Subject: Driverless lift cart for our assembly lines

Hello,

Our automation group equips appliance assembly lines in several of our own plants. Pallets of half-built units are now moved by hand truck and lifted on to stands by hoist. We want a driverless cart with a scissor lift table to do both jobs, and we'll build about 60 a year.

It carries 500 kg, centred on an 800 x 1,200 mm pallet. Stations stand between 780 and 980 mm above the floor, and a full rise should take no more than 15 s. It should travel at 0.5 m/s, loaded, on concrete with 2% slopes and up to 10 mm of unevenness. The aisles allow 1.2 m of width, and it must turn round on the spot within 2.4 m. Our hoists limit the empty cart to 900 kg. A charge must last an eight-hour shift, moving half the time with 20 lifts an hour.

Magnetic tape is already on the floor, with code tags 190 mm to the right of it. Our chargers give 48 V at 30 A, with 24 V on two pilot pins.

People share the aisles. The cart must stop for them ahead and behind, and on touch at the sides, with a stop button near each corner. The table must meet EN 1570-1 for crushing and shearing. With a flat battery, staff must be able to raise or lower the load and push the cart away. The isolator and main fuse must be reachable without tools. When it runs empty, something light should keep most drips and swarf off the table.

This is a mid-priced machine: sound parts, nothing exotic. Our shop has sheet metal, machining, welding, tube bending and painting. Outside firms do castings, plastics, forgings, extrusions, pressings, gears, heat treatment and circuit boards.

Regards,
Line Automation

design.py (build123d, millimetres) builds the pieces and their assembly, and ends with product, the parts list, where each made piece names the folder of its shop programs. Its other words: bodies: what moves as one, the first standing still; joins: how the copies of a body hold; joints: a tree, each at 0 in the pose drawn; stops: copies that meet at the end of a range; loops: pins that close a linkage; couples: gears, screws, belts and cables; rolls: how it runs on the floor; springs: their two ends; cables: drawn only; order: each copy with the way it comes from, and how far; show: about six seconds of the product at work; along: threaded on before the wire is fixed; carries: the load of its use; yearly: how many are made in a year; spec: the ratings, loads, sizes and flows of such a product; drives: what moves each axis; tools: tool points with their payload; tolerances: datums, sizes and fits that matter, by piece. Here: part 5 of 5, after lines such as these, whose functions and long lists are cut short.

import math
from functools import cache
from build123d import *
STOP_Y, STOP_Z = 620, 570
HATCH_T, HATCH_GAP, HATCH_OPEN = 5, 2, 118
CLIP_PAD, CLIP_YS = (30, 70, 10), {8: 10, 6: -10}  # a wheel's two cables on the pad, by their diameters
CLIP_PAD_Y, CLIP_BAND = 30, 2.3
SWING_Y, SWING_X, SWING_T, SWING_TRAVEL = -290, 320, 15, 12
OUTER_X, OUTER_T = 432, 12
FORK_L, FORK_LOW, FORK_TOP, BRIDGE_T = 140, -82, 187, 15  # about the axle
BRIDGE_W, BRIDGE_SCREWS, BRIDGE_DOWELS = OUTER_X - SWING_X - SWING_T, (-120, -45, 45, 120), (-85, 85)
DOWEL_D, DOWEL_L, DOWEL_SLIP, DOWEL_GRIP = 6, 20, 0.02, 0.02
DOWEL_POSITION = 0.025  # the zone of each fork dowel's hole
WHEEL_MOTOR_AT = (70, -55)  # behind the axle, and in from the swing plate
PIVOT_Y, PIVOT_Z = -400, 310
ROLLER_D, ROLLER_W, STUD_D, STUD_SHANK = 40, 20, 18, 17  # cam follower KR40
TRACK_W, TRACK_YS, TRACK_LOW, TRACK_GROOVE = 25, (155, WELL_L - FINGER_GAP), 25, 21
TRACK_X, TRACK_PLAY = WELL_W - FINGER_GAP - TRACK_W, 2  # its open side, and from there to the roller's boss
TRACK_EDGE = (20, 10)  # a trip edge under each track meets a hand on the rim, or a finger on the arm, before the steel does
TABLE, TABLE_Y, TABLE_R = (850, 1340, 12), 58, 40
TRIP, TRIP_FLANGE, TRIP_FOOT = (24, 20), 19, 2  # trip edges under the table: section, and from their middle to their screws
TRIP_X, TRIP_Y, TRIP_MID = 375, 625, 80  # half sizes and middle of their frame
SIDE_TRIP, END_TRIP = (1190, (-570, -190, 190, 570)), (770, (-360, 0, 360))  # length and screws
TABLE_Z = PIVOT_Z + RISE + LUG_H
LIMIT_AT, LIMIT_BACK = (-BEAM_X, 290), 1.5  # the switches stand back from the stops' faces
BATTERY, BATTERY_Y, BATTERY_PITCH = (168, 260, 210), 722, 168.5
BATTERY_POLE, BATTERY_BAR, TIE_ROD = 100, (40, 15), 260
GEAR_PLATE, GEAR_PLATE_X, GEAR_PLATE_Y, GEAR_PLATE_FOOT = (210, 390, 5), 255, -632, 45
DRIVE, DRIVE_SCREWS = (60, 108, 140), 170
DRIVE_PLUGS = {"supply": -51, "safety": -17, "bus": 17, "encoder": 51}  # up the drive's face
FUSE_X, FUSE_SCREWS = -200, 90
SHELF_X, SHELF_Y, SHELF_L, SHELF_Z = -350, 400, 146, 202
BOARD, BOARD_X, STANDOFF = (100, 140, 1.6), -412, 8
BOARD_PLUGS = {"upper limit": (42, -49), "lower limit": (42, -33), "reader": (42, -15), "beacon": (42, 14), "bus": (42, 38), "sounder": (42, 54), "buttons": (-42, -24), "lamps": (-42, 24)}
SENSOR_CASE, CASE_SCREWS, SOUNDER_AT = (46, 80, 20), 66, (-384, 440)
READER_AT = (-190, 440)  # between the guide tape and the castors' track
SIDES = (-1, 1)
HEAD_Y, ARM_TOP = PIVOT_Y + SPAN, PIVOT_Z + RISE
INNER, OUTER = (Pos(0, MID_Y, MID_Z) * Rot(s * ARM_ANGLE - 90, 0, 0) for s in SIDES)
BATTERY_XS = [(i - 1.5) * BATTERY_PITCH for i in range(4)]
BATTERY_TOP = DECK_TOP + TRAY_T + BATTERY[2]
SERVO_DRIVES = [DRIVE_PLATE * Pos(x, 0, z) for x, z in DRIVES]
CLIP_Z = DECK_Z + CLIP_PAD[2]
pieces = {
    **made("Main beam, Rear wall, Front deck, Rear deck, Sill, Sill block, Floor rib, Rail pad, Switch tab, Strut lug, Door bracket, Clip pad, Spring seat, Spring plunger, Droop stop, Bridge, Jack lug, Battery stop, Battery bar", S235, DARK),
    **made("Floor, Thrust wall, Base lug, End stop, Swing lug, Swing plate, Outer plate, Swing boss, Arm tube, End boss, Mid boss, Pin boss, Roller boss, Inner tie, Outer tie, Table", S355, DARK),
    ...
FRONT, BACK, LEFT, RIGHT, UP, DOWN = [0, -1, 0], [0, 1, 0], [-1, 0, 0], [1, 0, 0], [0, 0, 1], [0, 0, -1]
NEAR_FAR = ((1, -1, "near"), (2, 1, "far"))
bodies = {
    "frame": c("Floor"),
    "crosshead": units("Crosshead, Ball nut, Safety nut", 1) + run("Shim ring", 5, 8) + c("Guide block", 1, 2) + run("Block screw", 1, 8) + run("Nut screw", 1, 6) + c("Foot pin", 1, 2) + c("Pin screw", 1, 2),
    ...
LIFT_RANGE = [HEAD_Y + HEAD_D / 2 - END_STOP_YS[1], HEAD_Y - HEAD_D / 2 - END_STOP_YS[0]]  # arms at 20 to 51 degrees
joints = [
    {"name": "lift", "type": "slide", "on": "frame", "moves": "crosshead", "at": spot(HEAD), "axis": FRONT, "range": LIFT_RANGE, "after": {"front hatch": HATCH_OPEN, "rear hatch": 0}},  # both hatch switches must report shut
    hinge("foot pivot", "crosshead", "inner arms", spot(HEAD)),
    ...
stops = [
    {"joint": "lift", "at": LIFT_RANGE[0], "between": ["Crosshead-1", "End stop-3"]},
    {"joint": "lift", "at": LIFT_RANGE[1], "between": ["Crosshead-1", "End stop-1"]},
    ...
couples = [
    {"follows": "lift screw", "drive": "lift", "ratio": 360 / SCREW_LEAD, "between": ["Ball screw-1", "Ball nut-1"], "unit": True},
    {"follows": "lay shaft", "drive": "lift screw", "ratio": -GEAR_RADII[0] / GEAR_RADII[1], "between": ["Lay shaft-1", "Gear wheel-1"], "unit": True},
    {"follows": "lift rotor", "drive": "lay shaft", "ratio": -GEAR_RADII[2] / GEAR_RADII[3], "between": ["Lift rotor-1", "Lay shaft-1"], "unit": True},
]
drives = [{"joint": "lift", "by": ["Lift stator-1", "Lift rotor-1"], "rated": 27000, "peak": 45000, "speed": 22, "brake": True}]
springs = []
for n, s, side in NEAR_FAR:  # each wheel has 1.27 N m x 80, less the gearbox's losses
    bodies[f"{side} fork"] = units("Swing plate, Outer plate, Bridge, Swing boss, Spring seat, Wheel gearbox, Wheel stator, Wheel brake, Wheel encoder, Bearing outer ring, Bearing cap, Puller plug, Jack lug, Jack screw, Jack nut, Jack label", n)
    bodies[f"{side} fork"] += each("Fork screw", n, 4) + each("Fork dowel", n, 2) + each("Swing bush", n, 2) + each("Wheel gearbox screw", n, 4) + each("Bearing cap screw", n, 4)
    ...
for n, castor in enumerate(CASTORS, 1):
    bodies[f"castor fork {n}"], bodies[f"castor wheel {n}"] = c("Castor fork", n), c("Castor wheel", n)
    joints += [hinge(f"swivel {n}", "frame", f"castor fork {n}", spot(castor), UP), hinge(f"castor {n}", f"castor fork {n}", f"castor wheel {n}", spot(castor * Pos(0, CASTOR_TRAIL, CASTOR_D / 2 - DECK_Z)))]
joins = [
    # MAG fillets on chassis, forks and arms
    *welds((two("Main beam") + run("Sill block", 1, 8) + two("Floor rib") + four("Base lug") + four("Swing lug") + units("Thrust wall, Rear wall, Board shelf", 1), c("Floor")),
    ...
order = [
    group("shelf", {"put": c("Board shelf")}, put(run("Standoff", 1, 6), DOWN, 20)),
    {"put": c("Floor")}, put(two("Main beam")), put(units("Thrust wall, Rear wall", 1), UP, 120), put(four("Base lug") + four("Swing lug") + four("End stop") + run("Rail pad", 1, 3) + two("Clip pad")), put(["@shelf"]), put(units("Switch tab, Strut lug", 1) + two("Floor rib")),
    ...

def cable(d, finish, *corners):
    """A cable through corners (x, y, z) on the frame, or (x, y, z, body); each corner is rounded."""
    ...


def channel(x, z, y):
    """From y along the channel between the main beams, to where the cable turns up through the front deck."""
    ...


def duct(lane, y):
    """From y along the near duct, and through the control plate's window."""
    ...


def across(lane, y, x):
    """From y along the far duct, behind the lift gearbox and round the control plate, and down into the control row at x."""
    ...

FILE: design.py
def plug(name, high):
    """Down into a socket of the IO board."""
    x, y = BOARD_X + BOARD_PLUGS[name][0], SHELF_Y + BOARD_PLUGS[name][1]
    return [(x, y, high), (x, y, SHELF_Z + STANDOFF + 10)]


def drive_plug(n, name, y, aside=0):
    """From y into a plug on the face of a servo drive: lift, near wheel or far wheel."""
    x, _, z = SERVO_DRIVES[n].position + (9 + aside, 0, DRIVE_PLUGS[name])
    return [(x, y, z), (x, GEAR_PLATE_Y - DRIVE[1] - 22, z)]


def along_arms(arms, body, *points):
    return [(*(arms * Pos(*point)).position, body) for point in points]


def to_wheel(n, s, x, lane):
    """The power and encoder cables of a wheel, from the drive at x."""
    fork, motor = ("near fork", "far fork")[n - 1], s * (SWING_X + WHEEL_MOTOR_AT[1])
    power, encoder = ((CLIP_PAD_Y + y, CLIP_Z + d / 2 + CLIP_BAND + 0.1) for d, y in CLIP_YS.items())  # through their clips
    slot, riser, low = 412 - 12 * lane, 143 + 20 * lane, 232 - 12 * lane  # beside the lift gearbox, down the thrust wall, and over the deck
    ahead = -785 - 8 * lane
    return [
        cable(8, ORANGE, (x, -720 + 25 * lane, 385), (x, -720 + 25 * lane, slot), (143, -720 + 25 * lane, slot), (143, -610, slot), (riser, -568, slot), (riser, -568, low), (15 * lane, -568, low), (15 * lane, -568, 130),
              (15 * lane, power[0], 130), (15 * lane, *power), (s * 180, *power), (s * 200, 145, 255), (motor, 145, 255, fork), (motor, 145, 211, fork)),
        cable(6, GREEN, *drive_plug(n, "encoder", ahead)[::-1], (150, ahead, 358), (105, ahead, low), (105, -600, low), (30 + 10 * lane, -578, low), (30 + 10 * lane, -578, 150),
              (30 + 10 * lane, encoder[0], 150), (30 + 10 * lane, *encoder), (s * 200, *encoder), (s * 205, 100, 222), (s * 185, 216, 240), (motor, 216, 240, fork), (motor, 216, 207, fork)),
    ]


# Supply rails
#   48 V, 47 A rated and 106 A peak, in 25 mm2: four batteries in series; plus through the 125 A fuse, the terminals, the two-pole isolator and two contactors
#     in series to the fuse block; minus back through isolator and terminals. Each drive has its own 40 A fuse and 2 x 6 mm2 lead. Neither pole is joined to the frame.
#   Charging, 30 A: socket, charge relay and a 32 A fuse terminal, on the battery's side of the isolator. The relay's coil hangs on the socket's two pilot pins, and is fed
#     by the charger's own 24 V: the socket is dead without a charger, and a flat or isolated cart still charges. The relay's mirror contact stops the drives.
#   24 V, 10 A: the converter, fed from the isolator through the battery guard. The guard is on only while the key switch is shut and the battery is over 44 V;
#     off, it leaves the contactors open and takes 2 mA. Fuse terminals give 4 A to the controller (panels, guide sensor and IO board), 2 A to the radio,
#     6.3 A to the safety relay (contactors, brakes, the drives' logic), and 2 A to the scanners by two cores of the relay's lead.
#   5 V, 0.1 A: on the IO board.
# Motors, brakes and encoders
#   Lift motor (20 A, 35 A peak) and its brake: upper drive, orange cable; its encoder: green cable to the same drive.
#   Each wheel motor (11 A, 33 A peak) and its brake: a lower drive, orange cable through the channel; its encoder: green cable.
# Safety relay
#   In: both scanners, the loop of four stop buttons, two side edges, the six trip edges of table and tracks, both hatch switches, and the mirror contacts of contactors and charge relay.
#   Out: both contactors, and a yellow cable to each drive with its safe torque off and its brake supply, so that a stop drops the brakes by wire;
#     the lift's cable has two more cores, for the safe direction input that lets its drive lower.
#   A stop button or a side edge latches it until the front green button is pressed; a scanner's field clears by itself. An open hatch stops the lift.
#   A trip edge is outside that latch: it takes away only lowering and the wheels' torque. The controller then raises the table by 100, and the raise button
#     and the reset both work while the edge is pressed. Lowering comes back when the edge is free and the green button is pressed.
#   Its CAN link gives the controller the warning fields, to slow the cart. The table comes down its last 200 at 10 mm/s, so that it stops within a trip edge's give.
# Other sensors and controls
#   Guide sensor, status display, touch panel, radio and drives: controller. Aerial: radio. Key switch: battery guard.
#   Buttons, limit switches and tag reader: IO board, which has 24 V and CAN from the controller. Its five switched outputs are the three button lamps,
#     the beacon, and the sounder, which has its own socket and lead and warns of starting, reversing and lowering.
# The battery, isolator and contactor leads are single cores; every other cable holds its own return. Plugs and the ties along the runs are not drawn
RED, LEAD, ORANGE, GREEN, GREY, YELLOW = "red rubber", "black rubber", "orange rubber", "green rubber", "grey rubber", "yellow rubber"
POLE_Z, FRONT_POLE, REAR_POLE = BATTERY_TOP + 4, BATTERY_Y - BATTERY_POLE, BATTERY_Y + BATTERY_POLE
TRIP_Z, TRACK_EDGE_Z, TRACK_WEB_X = TABLE_Z - TRIP[1] / 2, ARM_TOP - TRACK_LOW - TRACK_EDGE[1] / 2, TRACK_X + (TRACK_GROOVE + TRACK_W) / 2
TRACK_LEAD = [(TRIP_X - TRIP[0] / 2, TRACK_YS[0] - 12, TRIP_Z), (TRACK_WEB_X, TRACK_YS[0] - 12, TRIP_Z), (TRACK_WEB_X, TRACK_YS[0] - 12, TRACK_EDGE_Z), (TRACK_X + TRACK_EDGE[0] / 2, TRACK_YS[0], TRACK_EDGE_Z)]
cables = [
    # 48 V
    *[cable(10, LEAD, (x + 9, y, POLE_Z + 1.5), (x + BATTERY_PITCH - 9, y, POLE_Z + 1.5)) for x, y in zip(BATTERY_XS, (REAR_POLE, FRONT_POLE, REAR_POLE))],
    cable(10, RED, (BATTERY_XS[0], FRONT_POLE, POLE_Z + 4), (BATTERY_XS[0], FRONT_POLE, 505), (FUSE_X - 20, BATTERY_Y, 505), (FUSE_X - 20, BATTERY_Y, 463)),
    cable(10, RED, (FUSE_X + 20, BATTERY_Y, 463), (FUSE_X + 20, BATTERY_Y, 505), (220, 600, 505), (220, 522, 505), (220, 522, 423)),
    cable(10, RED, (175, 522, 423), (175, 522, 462), (175, 576, 462), (175, 576, 234), (-38, 576, 234), *channel(-38, 110, 576), (-38, -574, 222), (-245, -574, 222), (-245, -585, 300), (-245, -585, 515)),
    cable(10, LEAD, (BATTERY_XS[3], FRONT_POLE, POLE_Z + 4), (BATTERY_XS[3], FRONT_POLE, 462), (BATTERY_XS[3], 522, 462), (BATTERY_XS[3], 522, 423)),
    cable(10, LEAD, (195, 522, 423), (195, 522, 462), (195, 576, 462), (195, 576, 220), (-20, 576, 220), *channel(-20, 110, 576), (-20, -574, 235), (-215, -574, 235), (-215, -585, 300), (-215, -585, 515)),
    cable(10, RED, (-245, -613, 515), (-245, -613, 355), (-142.5, -592, 355), (-142.5, -690, 360), (-222, -690, 360), (-222, -690, 330)),
    cable(10, RED, (-222, -675, 250), (-222, -675, 220), (-269, -675, 220), (-269, -675, 250)),
    cable(10, RED, (-262, -690, 330), (-262, -690, 362), (-262, -812, 362), (-262, -812, 212), (310, -812, 212), (349, -770, 262), (349, -770, 450), (322, -750, 557), (322, -677, 557)),
    cable(10, LEAD, (-215, -613, 515), (-215, -613, 425), (338, -613, 425), (338, -600, 490), (326, -660, 490), (326, -660, 535)),
    cable(12, LEAD, (255, -660, 535), (255, -660, 444), (255, -812, 444), *drive_plug(0, "supply", -812)),
    cable(12, LEAD, (278, -660, 535), (278, -660, 425), (262, -815, 425), (250, -815, 256), *drive_plug(1, "supply", -815)),
    cable(12, LEAD, (300, -665, 535), (300, -665, 430), (330, -770, 430), (330, -812, 256), *drive_plug(2, "supply", -812)),
    cable(10, LEAD, (170, 906, 313), (170, 868, 307), (170, 868, 452), (130, 700, 452), (130, 590, 462), (130, 525, 462), (130, 525, 423)),
    cable(8, LEAD, (126, 485, 400), (126, 452, 400), (158, 452, 400), (158, 500, 400)),
    # 24 V
    cable(6, LEAD, (-265, -612, 560), (-280, -612, 560)),
    cable(5, LEAD, (-365, 58, 603), (-348, 58, 586), *duct(4, 20)[:2], (-315, -560, 555), (-315, -597, 555)),
    cable(6, LEAD, (-288, -612, 535), (-288, -612, 358), (-370, -612, 358), (-370, -680, 358), (-321, -680, 358), (-321, -680, 335)),
    cable(6, LEAD, (-321, -650, 245), (-321, -650, 224), (-179, -650, 224), (-179, -650, 255)),
    cable(5, LEAD, (-168, -648, 325), (-168, -648, 370)),
    cable(5, LEAD, (-179, -641, 325), (-179, -641, 350), (-330, -641, 350), (-330, -641, 370)),
    cable(6, LEAD, (-190, -648, 325), (-190, -648, 350), (-300, -648, 350), (-300, -648, 370)),
    # Safety circuit
    cable(5, LEAD, (-274, -657, 370), (-274, -657, 350), (-237, -657, 350), (-237, -657, 330)),
    cable(5, LEAD, (-284, -675, 370), (-284, -675, 330)),
    cable(6, YELLOW, (-272, -742, 446), (-272, -800, 446), (120, -800, 446), *drive_plug(0, "safety", -800)),
    cable(6, YELLOW, (-272, -742, 412), (-272, -803, 412), (120, -803, 412), (170, -803, 290), *drive_plug(1, "safety", -803)),
    cable(6, YELLOW, (-272, -742, 429), (-272, -800, 429), (120, -801, 429), (235, -802, 380), (285, -800, 290), *drive_plug(2, "safety", -800)),
    cable(5, GREY, (-272, -728, 453.3), (-272, -728, 478), (-235, -697, 478), (-235, -697, 453.3)),
    cable(8, LEAD, (-22, -888, 318), (-22, -860, 318), (-301, -800, 446), (-301, -742, 446)),
    cable(6, LEAD, (22, 888, 318), (22, 864, 318), (22, 864, 452), (100, 720, 452), (300, 680, 530), (344, 570, 530), *across(1, 480, -271)),
    cable(5, LEAD, (112, 512, 423), (112, 512, 520), (335, 490, 520), *across(3, 420, -271)),
    cable(4, LEAD, (-162, 686, 619), (-120, 686, 619), (300, 680, 550), (344, 565, 545), *across(4, 450, -271)),
    cable(4, LEAD, (-202, -686, 619), (-240, -686, 619), (-287, -703, 560), (-287, -703, 470)),
    cable(5, LEAD, (-418, -48, 557), (-403, -48, 542), (-345, -120, 530), *duct(3, -200), (-296, -660, 499), (-296, -660, 470)),
    cable(5, LEAD, (-424, -STOP_Y, STOP_Z), (-390, -STOP_Y, STOP_Z), (-375, -690, 540), (-287, -690, 520), (-287, -690, 470)),
    cable(5, LEAD, (-424, -STOP_Y + 10, STOP_Z), (-400, -STOP_Y + 10, STOP_Z), (-350, -500, 535), (-353, -400, 480), (-353, 480, 480), (-353, 560, 530), (-395, STOP_Y - 10, STOP_Z), (-424, STOP_Y - 10, STOP_Z)),
    cable(5, LEAD, (-424, STOP_Y + 10, STOP_Z), (424, STOP_Y + 10, STOP_Z)),
    cable(5, LEAD, (424, STOP_Y - 10, STOP_Z), (395, STOP_Y - 10, STOP_Z), (353, 560, 530), (353, 480, 480), (353, -400, 480), (350, -500, 535), (400, -STOP_Y + 10, STOP_Z), (424, -STOP_Y + 10, STOP_Z)),
    cable(5, LEAD, (424, -STOP_Y - 10, STOP_Z), (400, -STOP_Y - 10, STOP_Z), (345, -590, 540), *across(2, 0, -271)[2:]),
    *[cable(4, LEAD, (s * 502, -510, 108), (s * 502, -510, 124), (s * 446, -510, 124), (s * 446, -510, 222), (s * 446, -575, 222), (s * 380, -640, 222), (s * 330, -840 - 5 * s, 222), (-295 + 7 * s, -840 - 5 * s, 222), (-295 + 7 * s, -770, 400), (-295 + 7 * s, -742, 400)) for s in SIDES],
    # The trip edges are in series; their lead passes from link to link on the pivots' axes.
    *[cable(4, LEAD, (s * TRIP_X, TRIP_MID + e * SIDE_TRIP[0] / 2, TRIP_Z, "table"), (s * TRIP_X, TRIP_MID + e * (TRIP_Y - TRIP[0] / 2), TRIP_Z, "table")) for s, e in ((-1, 1), (1, 1), (1, -1))],
    *[cable(3, LEAD, *[(s * x, y, z, "table") for x, y, z in TRACK_LEAD]) for s in SIDES],
    cable(4, LEAD, (TRIP[0] / 2 - TRIP_X, -460, TRIP_Z, "table"), (-95, -460, TRIP_Z, "table"), (-95, PIVOT_Y, ARM_TOP, "table"),
          *along_arms(INNER, "inner arms", (-95, 0, -420), (-151, 0, -350), (-151, 0, -170), (-140, -28, -120), (-140, -28, -60), (-125, 0, 0)),
          *along_arms(OUTER, "outer arms", (-125, 0, -40), (-125, -27, -220), (-125, -27, -280), (-150, 0, -420)),
          (-150, PIVOT_Y, PIVOT_Z), (-150, -535, 320), (-150, -535, 450), (-300, -552, 450), (-326, -590, 481), (-326, -640, 481), (-303, -648, 484), (-303, -648, 470)),
    # Controller and IO board
    cable(5, GREY, (-330, -716, 453.3), (-330, -716, 492), (-252, -716, 492), (-252, -700, 480), (-252, -700, 453.3)),
    cable(6, GREY, (-190, -707, 400), (-190, -778, 400), (-130, -778, 324), *drive_plug(1, "bus", -778, -7)),
    cable(5, GREY, *drive_plug(1, "bus", -780, 7)[::-1], *drive_plug(2, "bus", -780, -7)),
    cable(5, GREY, *drive_plug(2, "bus", -782, 7)[::-1], (318, -782, 350), (300, -782, 512), *drive_plug(0, "bus", -782)),
    cable(10, ORANGE, (205, -680, 573), (205, -680, 612), (160, -600, 615), (0, -537, 615), (0, -537, 576)),
    cable(6, GREEN, *drive_plug(0, "encoder", -782)[::-1], (143, -782, 560), (143, -600, 560), (60, -456, 600), (0, -456, 600), (0, -456, 572)),
    *to_wheel(1, -1, 205, 0), *to_wheel(2, 1, 295, 1),
    cable(5, LEAD, (-250, -930, 50), (-250, -930, 100), (-250, -890, 230), (-240, -760, 400), (-240, -707, 400)),
    cable(4, LEAD, (0, -900, 376), (0, -880, 373), (-215, -770, 440), (-215, -707, 440)),
    cable(4, LEAD, (197, -920, 327), (197, -885, 322), (-330, -815, 440), (-330, -722, 440)),
    cable(5, LEAD, (-200, -932, 329), (-200, -890, 323), (-345, -790, 465), (-345, -700, 490), *duct(1, 414)[::-1], (-344, 414, 520), (-305, 414, 520), (-305, 414, 300), *plug("beacon", 260)),
    cable(7, GREY, (-200, -698, 453.3), (-200, -698, 530), (-312, -698, 530), (-317, -680, 490), *duct(0, 438)[::-1], (-335, 438, 525), (-302, 438, 525), (-302, 438, 300), *plug("bus", 260)),
    cable(7, GREY, (-418, 120, 557), (-402, 130, 544), (-416, 180, 530), (-416, 200, 440), (-416, 330, 300), *plug("buttons", 270)),
    cable(7, GREY, (-418, 58, 557), (-402, 70, 544), (-416, 160, 530), (-416, 185, 440), (-395, 260, 380), (-395, 330, 330), *plug("lamps", 280)),
    cable(6, GREY, (393, 0, 583), (372, 0, 562), (353, -60, 500), (344, -120, 480), *across(0, -200, -180)),
    cable(4, LEAD, (LIMIT_AT[0], 93.5, LIMIT_AT[1]), (LIMIT_AT[0], 70, LIMIT_AT[1]), (-162, 70, 240), (-162, 351, 245), *plug("upper limit", 245)),
    cable(4, LEAD, (LIMIT_AT[0], 564.5, LIMIT_AT[1]), (LIMIT_AT[0], 582, LIMIT_AT[1]), (-300, 580, 455), (-300, 500, 455), (-320, 367, 260), *plug("lower limit", 245)),
    *[cable(5, LEAD, (x, y + e * SENSOR_CASE[1] / 2, 105), (x, beyond, 105), (-370, beyond, 145), (-370, beyond, 262), *plug(name, 262))
      for name, (x, y), e, beyond in (("reader", READER_AT, -1, 310), ("sounder", SOUNDER_AT, 1, 505))],
]

product = {
    "name": "Scissor-lift AGV cart",
    "yearly": 60,
    "pieces": pieces,
    "bodies": bodies,
    "joins": joins,
    "joints": joints,
    "stops": stops,
    "loops": [{"between": ["frame", "outer arms"], "at": [0, PIVOT_Y, PIVOT_Z], "axis": RIGHT},
              {"between": ["table", "near roller"], "type": "slot", "at": [-TRACK_X - ROLLER_W / 2, HEAD_Y, ARM_TOP], "axis": RIGHT, "along": BACK}],
    "couples": couples,
    "springs": springs,
    "rolls": {"along": FRONT, "wheels": [[f"{side} wheel", f"Tyre-{n}"] for n, s, side in NEAR_FAR] + [[f"castor {n}", f"Castor wheel-{n}"] for n in range(1, 5)]},
    "drives": drives,
    "tools": [{"on": "Table-1", "at": [0, TABLE_Y, TABLE_Z + TABLE[2]], "payload_kg": 500}],
    "carries": [{"on": ["Table-1"], "newtons": 4900}],
    "cables": cables,
    "order": order,
    "tolerances": {name: {"features": [{"at": [x, y, z], "size": "H7", "position": DOWEL_POSITION} for y in BRIDGE_DOWELS]}
                   for name, x, z in (("Outer plate", OUTER_T / 2, FORK_TOP - BRIDGE_T / 2), ("Bridge", -DOWEL_L / 4, 0))},
    "show": [
        {"move": {"front hatch": HATCH_OPEN}, "seconds": 0.8},
        {"move": {"lift": LIFT_RANGE[0]}, "seconds": 1.2},
        {"move": {"roll": 600}, "seconds": 1.5},
        {"move": {"lift": LIFT_RANGE[1]}, "seconds": 2},
        {"move": {"lift": 0, "roll": 0}, "seconds": 1.5},
    ],
    "spec": {"grams": 815000, "volts": 48, "watts": 1650},
}
